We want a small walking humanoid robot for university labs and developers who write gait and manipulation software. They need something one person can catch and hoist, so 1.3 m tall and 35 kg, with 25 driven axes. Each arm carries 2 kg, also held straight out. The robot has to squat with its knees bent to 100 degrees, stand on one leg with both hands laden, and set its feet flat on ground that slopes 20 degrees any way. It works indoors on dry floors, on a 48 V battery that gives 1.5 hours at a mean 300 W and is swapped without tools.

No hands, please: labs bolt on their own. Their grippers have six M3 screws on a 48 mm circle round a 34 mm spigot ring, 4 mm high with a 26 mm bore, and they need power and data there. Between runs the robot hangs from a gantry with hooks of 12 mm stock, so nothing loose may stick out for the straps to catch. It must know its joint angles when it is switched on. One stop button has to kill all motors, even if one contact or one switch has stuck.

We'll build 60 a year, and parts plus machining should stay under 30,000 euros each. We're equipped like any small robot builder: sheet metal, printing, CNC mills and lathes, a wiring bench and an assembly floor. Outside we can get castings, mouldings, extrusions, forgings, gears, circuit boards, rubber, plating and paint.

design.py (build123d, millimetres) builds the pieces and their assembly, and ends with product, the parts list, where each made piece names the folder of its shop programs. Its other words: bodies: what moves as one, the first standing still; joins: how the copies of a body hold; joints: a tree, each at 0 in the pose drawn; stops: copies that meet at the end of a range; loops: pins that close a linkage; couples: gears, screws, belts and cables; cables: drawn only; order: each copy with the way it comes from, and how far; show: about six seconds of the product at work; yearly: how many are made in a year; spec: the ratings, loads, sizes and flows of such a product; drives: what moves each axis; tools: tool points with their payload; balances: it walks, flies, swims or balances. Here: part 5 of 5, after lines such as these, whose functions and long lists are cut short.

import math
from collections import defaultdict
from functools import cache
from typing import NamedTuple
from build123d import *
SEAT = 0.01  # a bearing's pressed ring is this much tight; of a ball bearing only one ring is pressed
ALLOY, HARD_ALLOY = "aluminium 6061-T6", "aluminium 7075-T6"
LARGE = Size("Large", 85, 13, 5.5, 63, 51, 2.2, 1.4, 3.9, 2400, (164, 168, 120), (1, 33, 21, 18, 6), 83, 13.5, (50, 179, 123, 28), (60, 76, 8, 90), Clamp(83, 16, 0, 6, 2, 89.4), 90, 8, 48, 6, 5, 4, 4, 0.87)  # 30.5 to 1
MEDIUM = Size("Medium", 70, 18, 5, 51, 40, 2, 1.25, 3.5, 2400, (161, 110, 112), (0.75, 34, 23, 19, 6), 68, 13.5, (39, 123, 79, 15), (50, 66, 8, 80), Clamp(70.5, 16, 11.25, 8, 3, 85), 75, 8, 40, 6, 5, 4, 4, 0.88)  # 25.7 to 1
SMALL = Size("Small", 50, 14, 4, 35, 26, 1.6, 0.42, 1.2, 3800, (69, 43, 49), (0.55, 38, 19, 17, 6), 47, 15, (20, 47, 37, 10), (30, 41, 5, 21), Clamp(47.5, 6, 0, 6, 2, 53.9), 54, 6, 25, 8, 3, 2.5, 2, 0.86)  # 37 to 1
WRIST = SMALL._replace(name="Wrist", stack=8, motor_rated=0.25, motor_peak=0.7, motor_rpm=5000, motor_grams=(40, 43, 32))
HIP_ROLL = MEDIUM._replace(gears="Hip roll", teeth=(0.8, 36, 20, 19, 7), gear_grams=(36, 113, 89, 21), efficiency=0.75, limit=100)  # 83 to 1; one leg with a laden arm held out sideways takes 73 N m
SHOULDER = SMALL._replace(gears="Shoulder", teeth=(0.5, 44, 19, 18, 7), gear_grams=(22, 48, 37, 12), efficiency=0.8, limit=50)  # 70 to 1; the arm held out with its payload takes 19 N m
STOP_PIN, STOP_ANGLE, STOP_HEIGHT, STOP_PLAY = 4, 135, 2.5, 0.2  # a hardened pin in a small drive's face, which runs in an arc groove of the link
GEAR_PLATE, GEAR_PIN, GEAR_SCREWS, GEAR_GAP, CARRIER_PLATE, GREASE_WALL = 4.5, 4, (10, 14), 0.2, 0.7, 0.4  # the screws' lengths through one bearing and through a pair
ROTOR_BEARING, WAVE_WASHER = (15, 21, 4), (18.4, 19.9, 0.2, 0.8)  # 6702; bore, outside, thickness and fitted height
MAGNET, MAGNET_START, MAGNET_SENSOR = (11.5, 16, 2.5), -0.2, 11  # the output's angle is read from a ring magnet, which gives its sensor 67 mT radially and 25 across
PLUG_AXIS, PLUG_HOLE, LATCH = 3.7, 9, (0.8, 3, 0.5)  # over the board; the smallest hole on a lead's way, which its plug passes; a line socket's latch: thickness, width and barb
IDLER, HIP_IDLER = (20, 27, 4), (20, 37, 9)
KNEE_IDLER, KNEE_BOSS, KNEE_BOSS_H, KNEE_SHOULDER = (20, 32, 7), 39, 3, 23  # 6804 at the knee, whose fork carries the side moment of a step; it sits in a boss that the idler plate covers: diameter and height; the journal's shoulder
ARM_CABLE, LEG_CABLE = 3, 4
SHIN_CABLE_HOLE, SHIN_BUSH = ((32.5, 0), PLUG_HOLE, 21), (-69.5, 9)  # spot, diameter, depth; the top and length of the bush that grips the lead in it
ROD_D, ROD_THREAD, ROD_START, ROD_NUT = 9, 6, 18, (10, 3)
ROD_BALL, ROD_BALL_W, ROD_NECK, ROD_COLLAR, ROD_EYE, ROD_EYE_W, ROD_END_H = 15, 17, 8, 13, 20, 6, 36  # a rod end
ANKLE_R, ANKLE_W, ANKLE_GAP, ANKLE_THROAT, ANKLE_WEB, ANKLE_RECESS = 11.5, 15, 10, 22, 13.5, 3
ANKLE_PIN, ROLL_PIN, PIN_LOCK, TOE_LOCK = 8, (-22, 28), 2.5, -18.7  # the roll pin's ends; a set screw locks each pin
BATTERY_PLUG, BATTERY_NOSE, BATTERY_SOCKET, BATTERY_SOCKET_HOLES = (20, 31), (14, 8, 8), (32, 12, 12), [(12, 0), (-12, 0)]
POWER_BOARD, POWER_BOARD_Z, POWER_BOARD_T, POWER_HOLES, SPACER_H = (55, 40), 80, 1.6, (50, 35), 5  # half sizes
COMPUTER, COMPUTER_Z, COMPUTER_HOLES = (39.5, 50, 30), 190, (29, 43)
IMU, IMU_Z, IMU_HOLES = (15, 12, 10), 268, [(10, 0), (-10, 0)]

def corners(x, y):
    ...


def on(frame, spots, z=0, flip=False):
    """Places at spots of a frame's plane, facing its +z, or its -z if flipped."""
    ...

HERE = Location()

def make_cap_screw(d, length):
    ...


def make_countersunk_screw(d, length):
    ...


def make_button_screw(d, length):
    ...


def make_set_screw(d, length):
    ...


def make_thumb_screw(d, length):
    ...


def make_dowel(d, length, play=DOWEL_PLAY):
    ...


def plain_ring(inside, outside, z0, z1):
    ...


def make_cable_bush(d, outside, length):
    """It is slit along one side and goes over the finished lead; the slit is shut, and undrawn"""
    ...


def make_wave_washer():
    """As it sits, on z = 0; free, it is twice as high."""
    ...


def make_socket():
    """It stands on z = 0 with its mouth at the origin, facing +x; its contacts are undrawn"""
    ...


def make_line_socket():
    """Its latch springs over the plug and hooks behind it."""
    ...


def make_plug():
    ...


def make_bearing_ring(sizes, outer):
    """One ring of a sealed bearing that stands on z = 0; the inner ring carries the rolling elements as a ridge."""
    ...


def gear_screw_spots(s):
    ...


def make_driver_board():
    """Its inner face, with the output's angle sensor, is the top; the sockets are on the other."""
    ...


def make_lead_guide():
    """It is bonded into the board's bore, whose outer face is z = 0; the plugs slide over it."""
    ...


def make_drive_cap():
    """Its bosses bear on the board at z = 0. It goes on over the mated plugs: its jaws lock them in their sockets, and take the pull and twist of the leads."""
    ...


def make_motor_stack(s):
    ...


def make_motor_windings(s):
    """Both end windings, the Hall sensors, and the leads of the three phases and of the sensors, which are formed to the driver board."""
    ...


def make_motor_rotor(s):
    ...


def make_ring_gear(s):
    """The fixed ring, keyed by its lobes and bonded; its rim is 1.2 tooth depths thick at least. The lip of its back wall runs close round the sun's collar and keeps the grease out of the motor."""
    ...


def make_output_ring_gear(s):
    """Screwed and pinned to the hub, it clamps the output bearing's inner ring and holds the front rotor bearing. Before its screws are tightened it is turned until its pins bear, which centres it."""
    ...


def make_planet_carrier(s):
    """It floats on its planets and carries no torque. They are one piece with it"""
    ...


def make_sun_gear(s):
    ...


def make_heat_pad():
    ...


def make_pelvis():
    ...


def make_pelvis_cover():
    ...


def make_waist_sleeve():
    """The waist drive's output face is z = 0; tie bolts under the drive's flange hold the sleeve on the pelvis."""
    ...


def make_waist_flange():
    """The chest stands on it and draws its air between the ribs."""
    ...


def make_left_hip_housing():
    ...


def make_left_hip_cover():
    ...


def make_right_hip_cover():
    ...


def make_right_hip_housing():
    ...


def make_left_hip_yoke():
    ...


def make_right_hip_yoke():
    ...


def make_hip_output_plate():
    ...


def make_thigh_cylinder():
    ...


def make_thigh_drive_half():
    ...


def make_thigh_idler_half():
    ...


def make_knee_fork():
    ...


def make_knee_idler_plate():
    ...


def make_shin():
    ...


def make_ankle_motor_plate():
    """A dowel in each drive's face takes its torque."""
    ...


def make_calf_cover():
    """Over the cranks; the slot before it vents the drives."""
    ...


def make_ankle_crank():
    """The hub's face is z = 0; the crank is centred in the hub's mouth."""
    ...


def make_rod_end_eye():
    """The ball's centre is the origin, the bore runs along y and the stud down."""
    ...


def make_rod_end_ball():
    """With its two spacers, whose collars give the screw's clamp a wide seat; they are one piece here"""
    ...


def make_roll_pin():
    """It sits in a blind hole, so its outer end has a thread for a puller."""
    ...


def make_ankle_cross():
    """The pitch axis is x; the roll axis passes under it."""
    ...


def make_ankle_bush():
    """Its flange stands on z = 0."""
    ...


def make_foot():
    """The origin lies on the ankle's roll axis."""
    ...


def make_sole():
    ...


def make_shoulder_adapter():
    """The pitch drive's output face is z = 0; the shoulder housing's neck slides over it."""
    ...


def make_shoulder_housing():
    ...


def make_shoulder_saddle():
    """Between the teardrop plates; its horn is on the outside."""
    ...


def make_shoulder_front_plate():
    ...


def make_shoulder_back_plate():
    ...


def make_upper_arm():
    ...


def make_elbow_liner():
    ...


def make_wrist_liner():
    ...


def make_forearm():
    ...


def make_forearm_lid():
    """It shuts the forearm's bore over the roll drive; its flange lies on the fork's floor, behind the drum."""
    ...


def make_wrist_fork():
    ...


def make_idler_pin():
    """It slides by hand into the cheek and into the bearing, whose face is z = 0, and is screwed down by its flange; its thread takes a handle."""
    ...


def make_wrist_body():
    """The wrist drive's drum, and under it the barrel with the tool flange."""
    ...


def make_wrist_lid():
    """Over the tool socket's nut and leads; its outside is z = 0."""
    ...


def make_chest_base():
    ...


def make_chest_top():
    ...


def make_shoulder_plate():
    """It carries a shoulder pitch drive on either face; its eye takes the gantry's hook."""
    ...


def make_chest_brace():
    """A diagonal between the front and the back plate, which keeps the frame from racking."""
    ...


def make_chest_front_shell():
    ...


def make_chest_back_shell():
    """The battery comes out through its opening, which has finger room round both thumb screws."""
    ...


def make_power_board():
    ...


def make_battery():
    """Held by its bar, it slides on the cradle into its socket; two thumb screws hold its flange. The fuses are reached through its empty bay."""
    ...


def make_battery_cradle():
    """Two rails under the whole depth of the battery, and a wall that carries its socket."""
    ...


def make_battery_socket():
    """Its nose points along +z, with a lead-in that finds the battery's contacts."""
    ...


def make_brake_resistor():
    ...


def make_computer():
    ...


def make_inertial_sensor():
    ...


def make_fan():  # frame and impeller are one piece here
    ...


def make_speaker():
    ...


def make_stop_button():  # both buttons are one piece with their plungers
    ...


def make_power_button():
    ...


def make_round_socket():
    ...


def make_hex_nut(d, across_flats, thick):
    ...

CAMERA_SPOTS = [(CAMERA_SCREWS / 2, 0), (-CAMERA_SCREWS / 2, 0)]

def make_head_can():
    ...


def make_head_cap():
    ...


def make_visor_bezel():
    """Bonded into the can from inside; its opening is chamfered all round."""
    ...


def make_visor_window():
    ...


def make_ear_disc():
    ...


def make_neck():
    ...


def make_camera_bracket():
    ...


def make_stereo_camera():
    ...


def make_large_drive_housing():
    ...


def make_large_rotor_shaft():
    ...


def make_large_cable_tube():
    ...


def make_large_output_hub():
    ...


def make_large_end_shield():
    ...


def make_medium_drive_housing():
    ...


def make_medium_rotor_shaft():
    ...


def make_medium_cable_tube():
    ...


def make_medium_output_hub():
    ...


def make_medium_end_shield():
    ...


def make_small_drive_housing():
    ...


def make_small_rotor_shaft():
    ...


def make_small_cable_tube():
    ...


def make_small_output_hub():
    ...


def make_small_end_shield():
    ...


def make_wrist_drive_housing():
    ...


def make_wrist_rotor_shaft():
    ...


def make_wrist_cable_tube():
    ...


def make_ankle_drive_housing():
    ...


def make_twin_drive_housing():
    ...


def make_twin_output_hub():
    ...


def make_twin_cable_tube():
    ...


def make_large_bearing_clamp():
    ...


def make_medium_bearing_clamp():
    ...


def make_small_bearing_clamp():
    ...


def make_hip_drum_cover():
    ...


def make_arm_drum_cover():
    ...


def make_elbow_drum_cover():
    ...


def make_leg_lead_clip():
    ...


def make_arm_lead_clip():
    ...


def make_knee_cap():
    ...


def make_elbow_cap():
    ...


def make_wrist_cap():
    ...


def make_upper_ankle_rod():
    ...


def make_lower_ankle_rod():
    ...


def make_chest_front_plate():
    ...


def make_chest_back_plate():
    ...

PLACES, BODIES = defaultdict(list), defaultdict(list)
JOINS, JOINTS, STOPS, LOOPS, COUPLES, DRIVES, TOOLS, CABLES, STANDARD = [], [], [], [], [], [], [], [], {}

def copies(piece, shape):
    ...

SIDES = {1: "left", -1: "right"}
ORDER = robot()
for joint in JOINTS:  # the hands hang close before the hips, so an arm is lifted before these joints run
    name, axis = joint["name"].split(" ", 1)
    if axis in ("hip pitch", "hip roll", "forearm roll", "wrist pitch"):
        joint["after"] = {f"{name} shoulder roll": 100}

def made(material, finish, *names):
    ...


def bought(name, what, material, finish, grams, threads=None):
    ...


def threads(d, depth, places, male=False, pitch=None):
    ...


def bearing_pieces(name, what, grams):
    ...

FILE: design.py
def drive_pieces():
    pieces = made(HARD_ALLOY, "aluminium", "Ankle drive housing", "Twin drive housing", "Twin output hub") | made(ALLOY, "aluminium", "Twin cable tube") | made("FR4", "green", "Driver board") | made("PA12", "black plastic", "Drive cap", "Lead guide")
    for s in (LARGE, MEDIUM, SMALL, WRIST):
        motor = f"frameless torque motor {s.stator} x {s.stack}, bore {s.rotor_bore}, 48 V, {s.motor_rated} N m, with three linear Hall sensors and a thermistor"
        pieces |= made(HARD_ALLOY, "aluminium", f"{s.name} drive housing", f"{s.name} rotor shaft") | made(ALLOY, "aluminium", f"{s.name} cable tube")
        for part, material, finish, grams in zip(("stator stack", "stator windings", "motor rotor"), ("laminated silicon steel", "copper, potted", "steel ring with neodymium magnets"), ("steel", "copper", "nickel"), s.motor_grams):
            pieces |= bought(f"{s.name} {part}", motor, material, finish, grams)
    for s in (LARGE, MEDIUM, SMALL):
        pieces |= made(HARD_ALLOY, "aluminium", f"{s.name} output hub", f"{s.name} bearing clamp") | made(ALLOY, "aluminium", f"{s.name} end shield")
        pieces |= bearing_pieces(f"{s.name} output bearing", "crossed roller bearing {} x {} x {}, slim, sealed".format(*s.roller), s.roller[3])
    for s in (LARGE, MEDIUM, HIP_ROLL, SMALL, SHOULDER):
        what = "planetary reducer set {} mm, Wolfrom, hardened, module {}, hollow sun of {} teeth, planets of {} and {}, lobed fixed ring, {:.1f} to 1".format(s.ring, *s.teeth[:4], s.ratio)
        for part, grams in zip(("ring gear", "output ring gear", "planet carrier", "sun gear"), s.gear_grams):
            pieces |= bought(f"{s.reducer} {part}", what, "alloy steel", "steel", grams)
        pieces[f"{s.reducer} output ring gear"]["threads"] = threads(s.gear_bolt, GEAR_PLATE, on(HERE, gear_screw_spots(s), -s.roller_end))
    for length in (10, 12):
        pieces |= bought(f"Stop pin {STOP_PIN}x{length}", f"hardened dowel pin {STOP_PIN} m6 x {length}, steel, ISO 8734", "hardened steel", "ground steel", round(length / 10, 1))
    for name, what, grams in (("Board socket", "socket, right-angled, to solder", 1.4), ("Line socket", "cable socket with latch, to crimp", 1.5), ("Lead plug", "slim plug, to crimp", 1)):
        pieces |= bought(name, f"keyed hybrid connector with two 15 A contacts and a signal pair, 60 V: {what}", "PA6", "yellow plastic", grams)
    return (pieces | bearing_pieces("Rotor bearing", "ball bearing 6702-2RS {} x {} x {}".format(*ROTOR_BEARING), 3.6)
            | bought("Wave washer", "wave spring washer for a 20 bore, 0.2 thick, 1.6 high when free, 15 N at 0.8", "spring steel", "steel", 0.1)
            | bought("Heat pad", "self-adhesive thermal gap pad, 0.5 thick, 6 W/mK, cut to 15 x 4", "silicone", "grey rubber", 0.1)
            | bought("Output encoder magnet", "ring magnet {1} x {0} x {2}, diametric, N42SH".format(*MAGNET), "neodymium", "nickel", 1.8))


def link_pieces():
    satin, paint, stud = "aluminium", "#c9cacd paint", threads(ROD_THREAD, 22, [Pos(0, 0, 22 - ROD_END_H)], male=True)
    rod_end = "high-misalignment rod end M6, male, right-hand, bore 6, with flanged spacers, 32 degrees, 6 kN"
    return (
        made(HARD_ALLOY, satin, "Pelvis", "Waist flange", "Left hip housing", "Right hip housing", "Left hip yoke", "Right hip yoke", "Hip output plate", "Thigh cylinder", "Thigh drive half", "Thigh idler half", "Knee fork", "Knee idler plate",
             "Shin", "Ankle motor plate", "Ankle crank", "Upper ankle rod", "Lower ankle rod", "Ankle cross", "Foot", "Shoulder plate", "Shoulder adapter", "Shoulder housing", "Shoulder saddle",
             "Shoulder front plate", "Shoulder back plate", "Idler pin")
        | made(ALLOY, satin, "Waist sleeve", "Hip drum cover", "Arm drum cover", "Elbow drum cover", "Upper arm", "Forearm", "Wrist fork", "Wrist body", "Wrist lid", "Chest base", "Chest top", "Chest brace", "Chest front plate", "Chest back plate", "Neck", "Head can", "Head cap", "Ear disc")
        | made("aluminium 5052-H32", satin, "Knee cap", "Elbow cap", "Wrist cap", "Camera bracket")
        | made("PA12", paint, "Pelvis cover", "Left hip cover", "Right hip cover", "Calf cover", "Chest front shell", "Chest back shell", "Visor bezel")
        | made("PA12", "black plastic", "Battery cradle", "Leg lead clip", "Arm lead clip", "Elbow liner", "Wrist liner", "Forearm lid") | made("acrylic", "#0b0b0d plastic", "Visor window") | made("rubber", "black rubber", "Sole") | made("FR4", "green", "Power board")
        | bearing_pieces("Idler bearing", "ball bearing 6704-2RS {} x {} x {}".format(*IDLER), 5.9) | bearing_pieces("Hip idler bearing", "ball bearing 6904-2RS {} x {} x {}".format(*HIP_IDLER), 37)
        | bearing_pieces("Knee idler bearing", "ball bearing 6804-2RS {} x {} x {}".format(*KNEE_IDLER), 18)
        | bought("Rod end eye", rod_end, "zinc steel", "zinc steel", 13.5, stud) | bought("Rod end ball", rod_end, "bearing steel", "chrome", 12)
        | bought("Pitch pin", "hardened dowel pin 8 m6 x 30, steel, ISO 8734", "hardened steel", "ground steel", 11.8)
        | bought("Roll pin", "hardened pull dowel 8 m6 x 50 with M5 thread, steel, ISO 8735", "hardened steel", "ground steel", 18.2)
        | {"Rod nut": {"bought": "ISO4035 M6"}} | bought("Ankle bush", "flanged plain bush 8 x 10 x 7.5, flange 15, plastic", "bearing plastic", "grey plastic", 0.45)
        | bought("Battery", "lithium-ion battery pack 13S2P, 48 V, 10 Ah, 470 Wh, 30 A, 60 A peak, with protection board, fuse, thermistor, grip and blind-mate contacts", "lithium-ion cells in an aluminium case", "dark grey paint", 2300)
        | bought("Battery socket", "blind-mate battery connector with floating blades, two poles, 60 V, 40 A", "PBT", "black plastic", 12, threads(3, 7, on(HERE, BATTERY_SOCKET_HOLES)))
        | bought("Thumb screw", "knurled thumb screw M4 x 8, high, steel, DIN 464", "zinc steel", "zinc steel", 7.7, threads(4, 8, [HERE], male=True))
        | bought("Brake resistor", "wirewound resistor in an aluminium case, 5.6 ohm, 25 W, 600 J overload", "aluminium", "brass", 14)
        | bought("Computer", "embedded computer, eight cores, with five CAN channels, digital inputs and outputs, wireless link and heat sink, 12 V, 25 W", "circuit board and aluminium", "black paint", 260, threads(3, 6, on(HERE, corners(*COMPUTER_HOLES), flip=True)))
        | bought("Inertial sensor", "inertial measurement unit, six axes, USB, 5 V", "aluminium", "black paint", 14, threads(3, 6, on(HERE, IMU_HOLES, flip=True)))
        | bought("Stereo camera", "stereo depth camera 90 x 25 x 25 with microphones, USB 3, 5 V", "aluminium", "black paint", 72, threads(3, 5, on(HERE, CAMERA_SPOTS, flip=True)))
        | bought("Fan", "ball-bearing cooling fan, 50 square, 10 deep, 12 V 1.2 W", "PBT", "black plastic", 24) | bought("Speaker", "flat mylar speaker, 40 across, 8 ohm, 1 W", "steel", "black plastic", 12)
        | bought("Board spacer", "aluminium round spacer M3 x 5, plain, outside 6", "aluminium", "aluminium", 0.3)
        | bought("Stop button", "emergency stop switch, mushroom head 30, for a 16 hole, twist release, 2 NC, 3 A", "PA6", "red plastic", 16, threads(16, 10, [HERE], True, 1))
        | bought("Power button", "flush stainless on-off switch for a 16 hole, latching, 60 V 3 A", "stainless steel 304", "stainless steel", 16, threads(16, 15, [HERE], True, 1))
        | bought("Round socket", "round panel socket M20, 8 contacts, flush, 60 V, 10 A", "brass, nickel plated", "nickel", 19, threads(20, 11, [HERE], True, 1))
        | bought("Button nut", "panel nut M16 x 1", "brass, nickel plated", "nickel", 2.4, threads(16, 3, [Pos(0, 0, 3)], pitch=1))
        | bought("Socket nut", "panel nut M20 x 1", "brass, nickel plated", "nickel", 3.5, threads(20, 3, [Pos(0, 0, 3)], pitch=1)))


def both(**angles):
    return {f"{name} {joint.replace('_', ' ')}": angle for name in SIDES.values() for joint, angle in angles.items()}


def stride(side):
    near, far = SIDES[side], SIDES[-side]
    return {f"{near} hip pitch": 50, f"{near} knee": 75, f"{near} ankle pitch": 25, f"{near} hip roll": 6, f"{near} hip yaw": 12, f"{near} ankle roll": -6, "waist yaw": side * 15,
            f"{far} shoulder pitch": 30, f"{far} elbow": 50, f"{near} shoulder pitch": -25, f"{near} elbow": 20}


def rest(pose):
    return dict.fromkeys(pose, 0)


ARMS_CLEAR = both(shoulder_roll=15, elbow=20)
REACH_OUT = both(shoulder_pitch=45, shoulder_yaw=-10, elbow=45, forearm_roll=-85, wrist_pitch=-20)
WAVE = {"waist yaw": 25, "right shoulder pitch": 15, "right shoulder roll": 85, "right shoulder yaw": 80, "right elbow": 90, "right forearm roll": -70, "right wrist pitch": 30}
SHOW = [(ARMS_CLEAR, 0.4), (stride(1), 0.7), (rest(stride(1)) | ARMS_CLEAR, 0.5), (stride(-1), 0.7), (rest(stride(-1)) | ARMS_CLEAR, 0.5), (REACH_OUT, 0.9),
        (rest(REACH_OUT) | ARMS_CLEAR | WAVE, 0.9), ({"right elbow": 45}, 0.4), (rest(WAVE) | ARMS_CLEAR, 0.8), (rest(ARMS_CLEAR), 0.4)]


if __name__ == "__main__":
    assembly = Compound(children=[
        *copies("Pelvis", make_pelvis()),  # Pelvis
        *copies("Waist flange", make_waist_flange()),  # Waist flange
        *copies("Left hip housing", make_left_hip_housing()),  # Left hip housing
        *copies("Right hip housing", make_right_hip_housing()),  # Right hip housing
        *copies("Left hip yoke", make_left_hip_yoke()),  # Left hip yoke
        *copies("Right hip yoke", make_right_hip_yoke()),  # Right hip yoke
        *copies("Hip output plate", make_hip_output_plate()),  # Hip output plate
        *copies("Thigh cylinder", make_thigh_cylinder()),  # Thigh cylinder
        *copies("Thigh drive half", make_thigh_drive_half()),  # Thigh drive half
        *copies("Thigh idler half", make_thigh_idler_half()),  # Thigh idler half
        *copies("Knee fork", make_knee_fork()),  # Knee fork
        *copies("Knee idler plate", make_knee_idler_plate()),  # Knee idler plate
        *copies("Shin", make_shin()),  # Shin
        *copies("Ankle motor plate", make_ankle_motor_plate()),  # Ankle motor plate
        *copies("Ankle crank", make_ankle_crank()),  # Ankle crank
        *copies("Upper ankle rod", make_upper_ankle_rod()),  # Upper ankle rod
        *copies("Lower ankle rod", make_lower_ankle_rod()),  # Lower ankle rod
        *copies("Ankle cross", make_ankle_cross()),  # Ankle cross
        *copies("Foot", make_foot()),  # Foot
        *copies("Shoulder plate", make_shoulder_plate()),  # Shoulder plate
        *copies("Shoulder adapter", make_shoulder_adapter()),  # Shoulder adapter
        *copies("Shoulder housing", make_shoulder_housing()),  # Shoulder housing
        *copies("Shoulder saddle", make_shoulder_saddle()),  # Shoulder saddle
        *copies("Shoulder front plate", make_shoulder_front_plate()),  # Shoulder front plate
        *copies("Shoulder back plate", make_shoulder_back_plate()),  # Shoulder back plate
        *copies("Idler pin", make_idler_pin()),  # Idler pin
        *copies("Waist sleeve", make_waist_sleeve()),  # Waist sleeve
        *copies("Hip drum cover", make_hip_drum_cover()),  # Hip drum cover
        *copies("Arm drum cover", make_arm_drum_cover()),  # Arm drum cover
        *copies("Elbow drum cover", make_elbow_drum_cover()),  # Elbow drum cover
        *copies("Upper arm", make_upper_arm()),  # Upper arm
        *copies("Forearm", make_forearm()),  # Forearm
        *copies("Wrist fork", make_wrist_fork()),  # Wrist fork
        *copies("Wrist body", make_wrist_body()),  # Wrist body
        *copies("Wrist lid", make_wrist_lid()),  # Wrist lid
        *copies("Chest base", make_chest_base()),  # Chest base
        *copies("Chest top", make_chest_top()),  # Chest top
        *copies("Chest brace", make_chest_brace()),  # Chest brace
        *copies("Chest front plate", make_chest_front_plate()),  # Chest front plate
        *copies("Chest back plate", make_chest_back_plate()),  # Chest back plate
        *copies("Neck", make_neck()),  # Neck
        *copies("Head can", make_head_can()),  # Head can
        *copies("Head cap", make_head_cap()),  # Head cap
        *copies("Ear disc", make_ear_disc()),  # Ear disc
        *copies("Knee cap", make_knee_cap()),  # Knee cap
        *copies("Elbow cap", make_elbow_cap()),  # Elbow cap
        *copies("Wrist cap", make_wrist_cap()),  # Wrist cap
        *copies("Camera bracket", make_camera_bracket()),  # Camera bracket
        *copies("Pelvis cover", make_pelvis_cover()),  # Pelvis cover
        *copies("Left hip cover", make_left_hip_cover()),  # Left hip cover
        *copies("Right hip cover", make_right_hip_cover()),  # Right hip cover
        *copies("Calf cover", make_calf_cover()),  # Calf cover
        *copies("Chest front shell", make_chest_front_shell()),  # Chest front shell
        *copies("Chest back shell", make_chest_back_shell()),  # Chest back shell
        *copies("Visor bezel", make_visor_bezel()),  # Visor bezel
        *copies("Visor window", make_visor_window()),  # Visor window
        *copies("Sole", make_sole()),  # Sole
        *copies("Power board", make_power_board()),  # Power board
        *copies("Idler bearing outer ring", make_bearing_ring(IDLER, True)),  # Idler bearing outer ring
        *copies("Idler bearing inner ring", make_bearing_ring(IDLER, False)),  # Idler bearing inner ring
        *copies("Hip idler bearing outer ring", make_bearing_ring(HIP_IDLER, True)),  # Hip idler bearing outer ring
        *copies("Hip idler bearing inner ring", make_bearing_ring(HIP_IDLER, False)),  # Hip idler bearing inner ring
        *copies("Knee idler bearing outer ring", make_bearing_ring(KNEE_IDLER, True)),  # Knee idler bearing outer ring
        *copies("Knee idler bearing inner ring", make_bearing_ring(KNEE_IDLER, False)),  # Knee idler bearing inner ring
        *copies("Rod end eye", make_rod_end_eye()),  # Rod end eye
        *copies("Rod end ball", make_rod_end_ball()),  # Rod end ball
        *copies("Pitch pin", make_dowel(ANKLE_PIN, 2 * ANKLE_W, 0)),  # Pitch pin
        *copies("Roll pin", make_roll_pin()),  # Roll pin
        *copies("Rod nut", make_hex_nut(ROD_THREAD, *ROD_NUT)),  # Rod nut
        *copies("Ankle bush", make_ankle_bush()),  # Ankle bush
        *copies("Battery", make_battery()),  # Battery
        *copies("Computer", make_computer()),  # Computer
        *copies("Inertial sensor", make_inertial_sensor()),  # Inertial sensor
        *copies("Stereo camera", make_stereo_camera()),  # Stereo camera
        *copies("Fan", make_fan()),  # Fan
        *copies("Speaker", make_speaker()),  # Speaker
        *copies("Board spacer", plain_ring(3.2, 6, 0, SPACER_H)),  # Board spacer
        *copies("Stop button", make_stop_button()),  # Stop button
        *copies("Power button", make_power_button()),  # Power button
        *copies("Round socket", make_round_socket()),  # Round socket
        *copies("Button nut", make_hex_nut(16, 18, 3)),  # Button nut
        *copies("Socket nut", make_hex_nut(20, 23, 3)),  # Socket nut
        *copies("Ankle drive housing", make_ankle_drive_housing()),  # Ankle drive housing
        *copies("Twin drive housing", make_twin_drive_housing()),  # Twin drive housing
        *copies("Twin output hub", make_twin_output_hub()),  # Twin output hub
        *copies("Twin cable tube", make_twin_cable_tube()),  # Twin cable tube
        *copies("Large bearing clamp", make_large_bearing_clamp()),  # Large bearing clamp
        *copies("Medium bearing clamp", make_medium_bearing_clamp()),  # Medium bearing clamp
        *copies("Small bearing clamp", make_small_bearing_clamp()),  # Small bearing clamp
        *copies("Battery cradle", make_battery_cradle()),  # Battery cradle
        *copies("Battery socket", make_battery_socket()),  # Battery socket
        *copies("Brake resistor", make_brake_resistor()),  # Brake resistor
        *copies("Wave washer", make_wave_washer()),  # Wave washer
        *copies("Heat pad", make_heat_pad()),  # Heat pad
        *copies("Thumb screw", make_thumb_screw(4, 8)),  # Thumb screw
        *copies("Board socket", make_socket()),  # Board socket
        *copies("Line socket", make_line_socket()),  # Line socket
        *copies("Lead plug", make_plug()),  # Lead plug
        *copies("Stop pin 4x10", make_dowel(STOP_PIN, 10, -SEAT)),  # Stop pin 4x10
        *copies("Stop pin 4x12", make_dowel(STOP_PIN, 12, -SEAT)),  # Stop pin 4x12
        *copies("Driver board", make_driver_board()),  # Driver board
        *copies("Drive cap", make_drive_cap()),  # Drive cap
        *copies("Lead guide", make_lead_guide()),  # Lead guide
        *copies("Leg lead clip", make_leg_lead_clip()),  # Leg lead clip
        *copies("Arm lead clip", make_arm_lead_clip()),  # Arm lead clip
        *copies("Elbow liner", make_elbow_liner()),  # Elbow liner
        *copies("Wrist liner", make_wrist_liner()),  # Wrist liner
        *copies("Forearm lid", make_forearm_lid()),  # Forearm lid
        *copies("Large drive housing", make_large_drive_housing()),  # Large drive housing
        *copies("Large rotor shaft", make_large_rotor_shaft()),  # Large rotor shaft
        *copies("Large cable tube", make_large_cable_tube()),  # Large cable tube
        *copies("Large stator stack", make_motor_stack(LARGE)),  # Large stator stack
        *copies("Large stator windings", make_motor_windings(LARGE)),  # Large stator windings
        *copies("Large motor rotor", make_motor_rotor(LARGE)),  # Large motor rotor
        *copies("Medium drive housing", make_medium_drive_housing()),  # Medium drive housing
        *copies("Medium rotor shaft", make_medium_rotor_shaft()),  # Medium rotor shaft
        *copies("Medium cable tube", make_medium_cable_tube()),  # Medium cable tube
        *copies("Medium stator stack", make_motor_stack(MEDIUM)),  # Medium stator stack
        *copies("Medium stator windings", make_motor_windings(MEDIUM)),  # Medium stator windings
        *copies("Medium motor rotor", make_motor_rotor(MEDIUM)),  # Medium motor rotor
        *copies("Small drive housing", make_small_drive_housing()),  # Small drive housing
        *copies("Small rotor shaft", make_small_rotor_shaft()),  # Small rotor shaft
        *copies("Small cable tube", make_small_cable_tube()),  # Small cable tube
        *copies("Small stator stack", make_motor_stack(SMALL)),  # Small stator stack
        *copies("Small stator windings", make_motor_windings(SMALL)),  # Small stator windings
        *copies("Small motor rotor", make_motor_rotor(SMALL)),  # Small motor rotor
        *copies("Wrist drive housing", make_wrist_drive_housing()),  # Wrist drive housing
        *copies("Wrist rotor shaft", make_wrist_rotor_shaft()),  # Wrist rotor shaft
        *copies("Wrist cable tube", make_wrist_cable_tube()),  # Wrist cable tube
        *copies("Wrist stator stack", make_motor_stack(WRIST)),  # Wrist stator stack
        *copies("Wrist stator windings", make_motor_windings(WRIST)),  # Wrist stator windings
        *copies("Wrist motor rotor", make_motor_rotor(WRIST)),  # Wrist motor rotor
        *copies("Large output hub", make_large_output_hub()),  # Large output hub
        *copies("Large end shield", make_large_end_shield()),  # Large end shield
        *copies("Large output bearing outer ring", make_bearing_ring(LARGE.roller, True)),  # Large output bearing outer ring
        *copies("Large output bearing inner ring", make_bearing_ring(LARGE.roller, False)),  # Large output bearing inner ring
        *copies("Medium output hub", make_medium_output_hub()),  # Medium output hub
        *copies("Medium end shield", make_medium_end_shield()),  # Medium end shield
        *copies("Medium output bearing outer ring", make_bearing_ring(MEDIUM.roller, True)),  # Medium output bearing outer ring
        *copies("Medium output bearing inner ring", make_bearing_ring(MEDIUM.roller, False)),  # Medium output bearing inner ring
        *copies("Small output hub", make_small_output_hub()),  # Small output hub
        *copies("Small end shield", make_small_end_shield()),  # Small end shield
        *copies("Small output bearing outer ring", make_bearing_ring(SMALL.roller, True)),  # Small output bearing outer ring
        *copies("Small output bearing inner ring", make_bearing_ring(SMALL.roller, False)),  # Small output bearing inner ring
        *copies("Large ring gear", make_ring_gear(LARGE)),  # Large ring gear
        *copies("Large output ring gear", make_output_ring_gear(LARGE)),  # Large output ring gear
        *copies("Large planet carrier", make_planet_carrier(LARGE)),  # Large planet carrier
        *copies("Large sun gear", make_sun_gear(LARGE)),  # Large sun gear
        *copies("Medium ring gear", make_ring_gear(MEDIUM)),  # Medium ring gear
        *copies("Medium output ring gear", make_output_ring_gear(MEDIUM)),  # Medium output ring gear
        *copies("Medium planet carrier", make_planet_carrier(MEDIUM)),  # Medium planet carrier
        *copies("Medium sun gear", make_sun_gear(MEDIUM)),  # Medium sun gear
        *copies("Hip roll ring gear", make_ring_gear(HIP_ROLL)),  # Hip roll ring gear
        *copies("Hip roll output ring gear", make_output_ring_gear(HIP_ROLL)),  # Hip roll output ring gear
        *copies("Hip roll planet carrier", make_planet_carrier(HIP_ROLL)),  # Hip roll planet carrier
        *copies("Hip roll sun gear", make_sun_gear(HIP_ROLL)),  # Hip roll sun gear
        *copies("Small ring gear", make_ring_gear(SMALL)),  # Small ring gear
        *copies("Small output ring gear", make_output_ring_gear(SMALL)),  # Small output ring gear
        *copies("Small planet carrier", make_planet_carrier(SMALL)),  # Small planet carrier
        *copies("Small sun gear", make_sun_gear(SMALL)),  # Small sun gear
        *copies("Shoulder ring gear", make_ring_gear(SHOULDER)),  # Shoulder ring gear
        *copies("Shoulder output ring gear", make_output_ring_gear(SHOULDER)),  # Shoulder output ring gear
        *copies("Shoulder planet carrier", make_planet_carrier(SHOULDER)),  # Shoulder planet carrier
        *copies("Shoulder sun gear", make_sun_gear(SHOULDER)),  # Shoulder sun gear
        *copies("Output encoder magnet", plain_ring(*MAGNET[:2], 0, MAGNET[2])),  # Output encoder magnet

        *copies("Rotor bearing outer ring", make_bearing_ring(ROTOR_BEARING, True)),  # Rotor bearing outer ring
        *copies("Rotor bearing inner ring", make_bearing_ring(ROTOR_BEARING, False)),  # Rotor bearing inner ring
        *copies("Button screw M6x25", make_button_screw(6, 25)),  # Button screw M6x25
        *copies("Cable bush 3x3", make_cable_bush(ARM_CABLE, LEG_CABLE, 3)),  # Cable bush 3x3
        *copies("Cable bush 4x9", make_cable_bush(LEG_CABLE, PLUG_HOLE, SHIN_BUSH[1])),  # Cable bush 4x9
        *copies("Cap screw M2.5x10", make_cap_screw(2.5, 10)),  # Cap screw M2.5x10
        *copies("Cap screw M2.5x14", make_cap_screw(2.5, 14)),  # Cap screw M2.5x14
        *copies("Cap screw M2.5x8", make_cap_screw(2.5, 8)),  # Cap screw M2.5x8
        *copies("Cap screw M3x10", make_cap_screw(3, 10)),  # Cap screw M3x10
        *copies("Cap screw M3x12", make_cap_screw(3, 12)),  # Cap screw M3x12
        *copies("Cap screw M3x14", make_cap_screw(3, 14)),  # Cap screw M3x14
        *copies("Cap screw M3x16", make_cap_screw(3, 16)),  # Cap screw M3x16
        *copies("Cap screw M3x6", make_cap_screw(3, 6)),  # Cap screw M3x6
        *copies("Cap screw M3x60", make_cap_screw(3, 60)),  # Cap screw M3x60
        *copies("Cap screw M3x75", make_cap_screw(3, 75)),  # Cap screw M3x75
        *copies("Cap screw M3x8", make_cap_screw(3, 8)),  # Cap screw M3x8
        *copies("Cap screw M4x10", make_cap_screw(4, 10)),  # Cap screw M4x10
        *copies("Cap screw M4x12", make_cap_screw(4, 12)),  # Cap screw M4x12
        *copies("Cap screw M4x45", make_cap_screw(4, 45)),  # Cap screw M4x45
        *copies("Cap screw M4x55", make_cap_screw(4, 55)),  # Cap screw M4x55
        *copies("Cap screw M4x65", make_cap_screw(4, 65)),  # Cap screw M4x65
        *copies("Cap screw M5x16", make_cap_screw(5, 16)),  # Cap screw M5x16
        *copies("Countersunk screw M2x4", make_countersunk_screw(2, 4)),  # Countersunk screw M2x4
        *copies("Countersunk screw M2.5x5", make_countersunk_screw(2.5, 5)),  # Countersunk screw M2.5x5
        *copies("Countersunk screw M2.5x6", make_countersunk_screw(2.5, 6)),  # Countersunk screw M2.5x6
        *copies("Countersunk screw M2.5x8", make_countersunk_screw(2.5, 8)),  # Countersunk screw M2.5x8
        *copies("Countersunk screw M3x10", make_countersunk_screw(3, 10)),  # Countersunk screw M3x10
        *copies("Countersunk screw M3x12", make_countersunk_screw(3, 12)),  # Countersunk screw M3x12
        *copies("Countersunk screw M3x6", make_countersunk_screw(3, 6)),  # Countersunk screw M3x6
        *copies("Countersunk screw M3x8", make_countersunk_screw(3, 8)),  # Countersunk screw M3x8
        *copies("Countersunk screw M4x12", make_countersunk_screw(4, 12)),  # Countersunk screw M4x12
        *copies("Countersunk screw M5x16", make_countersunk_screw(5, 16)),  # Countersunk screw M5x16
        *copies("Dowel 2x8", make_dowel(2, 8)),  # Dowel 2x8
        *copies("Dowel 4x10", make_dowel(4, 10)),  # Dowel 4x10
        *copies("Set screw M2.5x4", make_set_screw(2.5, 4)),  # Set screw M2.5x4
    ])

product = {
    "name": "Slender bipedal humanoid robot",
    "yearly": 60,
    "pieces": drive_pieces() | link_pieces() | STANDARD,
    "bodies": BODIES,
    "joins": JOINS,
    "joints": JOINTS,
    "stops": STOPS,
    "loops": LOOPS,
    "couples": COUPLES,
    "drives": DRIVES,
    "tools": TOOLS,
    "balances": True,
    # Rails, all on the power board:
    #   battery, 48 V, 30 A lasting and 60 A for a tenth of a second: blind-mate socket, two leads of 4 mm2, XT60 plug, 30 A blade fuse; an electrolytic damps the surge when the pack is plugged.
    #     The charger's socket feeds it through a 7 A fuse and an ideal diode, 54.6 V, 4 A.
    #   motor bus, 48 V: four MOSFETs, which ramp it up and cut it in microseconds, in series with a DC relay; 15 A to each leg, 10 A to each arm and to the waist, each with its fuse and its own CAN pair.
    #     From 58 V a chopper sends the energy of braking into the brake resistor, also while the bus is cut or the battery takes no charge. The resistor has a 10 A fuse,
    #     and a guard of its own, which cuts the bus once it has taken 390 J on end or 17 W in the mean.
    #   12 V, 3.5 A: a step-down converter that the power button enables, for the computer (2.1 A), both fans and the relay (0.2 A each); it stays on at a stop.
    #     The button's lead is fed through a resistor, so a short in it draws no current to speak of.
    #   5 V from the computer: camera and inertial sensor by USB, the speaker from its amplifier.
    # Each drive's board has the 48 V bridge for its motor (30 A peak), the output's angle sensor, the inputs of the stator's Hall sensors and thermistor, and two sockets; hybrid leads go from board to board through the hollow shafts,
    #   and end at the ankle's lower drive or at the tool socket; the last board of each chain has its CAN terminator closed. There are no brakes: when the bus is cut, each board shorts its motor's windings, and a capacitor on it holds the short until the robot is down.
    #   The ankles' drivers cap each crank's torque at 38 N m times the sine of its angle to the rod, to spare the rods near dead centre.
    # A drive's peak torque is for low speed, where it draws little more than its copper loss; the computer holds the sum of a leg's drives to 15 A, and to 30 A for a tenth of a second.
    # A leg's leads have two thin-wall ETFE cores of 1.3 mm2 (1.7 across), the others two of 0.6 mm2 (1.3 across), beside the CAN pair. The cores are of 0.05 copper-alloy strands and lie loose and greased in a PTFE sleeve,
    #   so a joint's twist only lays them in a long helix: 158 degrees, even if all in a tube's 63, shear a strand by 0.11 %, and a step of the knee by half that.
    # Each lead is crimped and tested on the bench, and threaded whole: its plug, 8.2 across its corners, passes every tube and hole. It is held on both sides of its joint, by the cap's jaws and by a clip, bush or latched socket,
    #   or by the next cap. The loops at the yaw joints, in the thigh and in the forearm are drawn; the other leads' slack is undrawn
    # One contact of the stop button feeds the relay's coil, the other lies in the MOSFETs' gate drive, so either cuts all 25 drives. The first also clears a latch: released, the bus stays off until the computer
    #   arms it again. The computer can cut the bus, and reads the button and the voltage behind each switch, so it finds one that has failed shut.
    "cables": CABLES,
    "order": ORDER,
    "show": [{"move": pose, "seconds": seconds} for pose, seconds in SHOW],
    "spec": {"grams": 35000, "size": [None, None, 1300], "volts": 48, "watts": 300, "run_hours": 1.5},
}
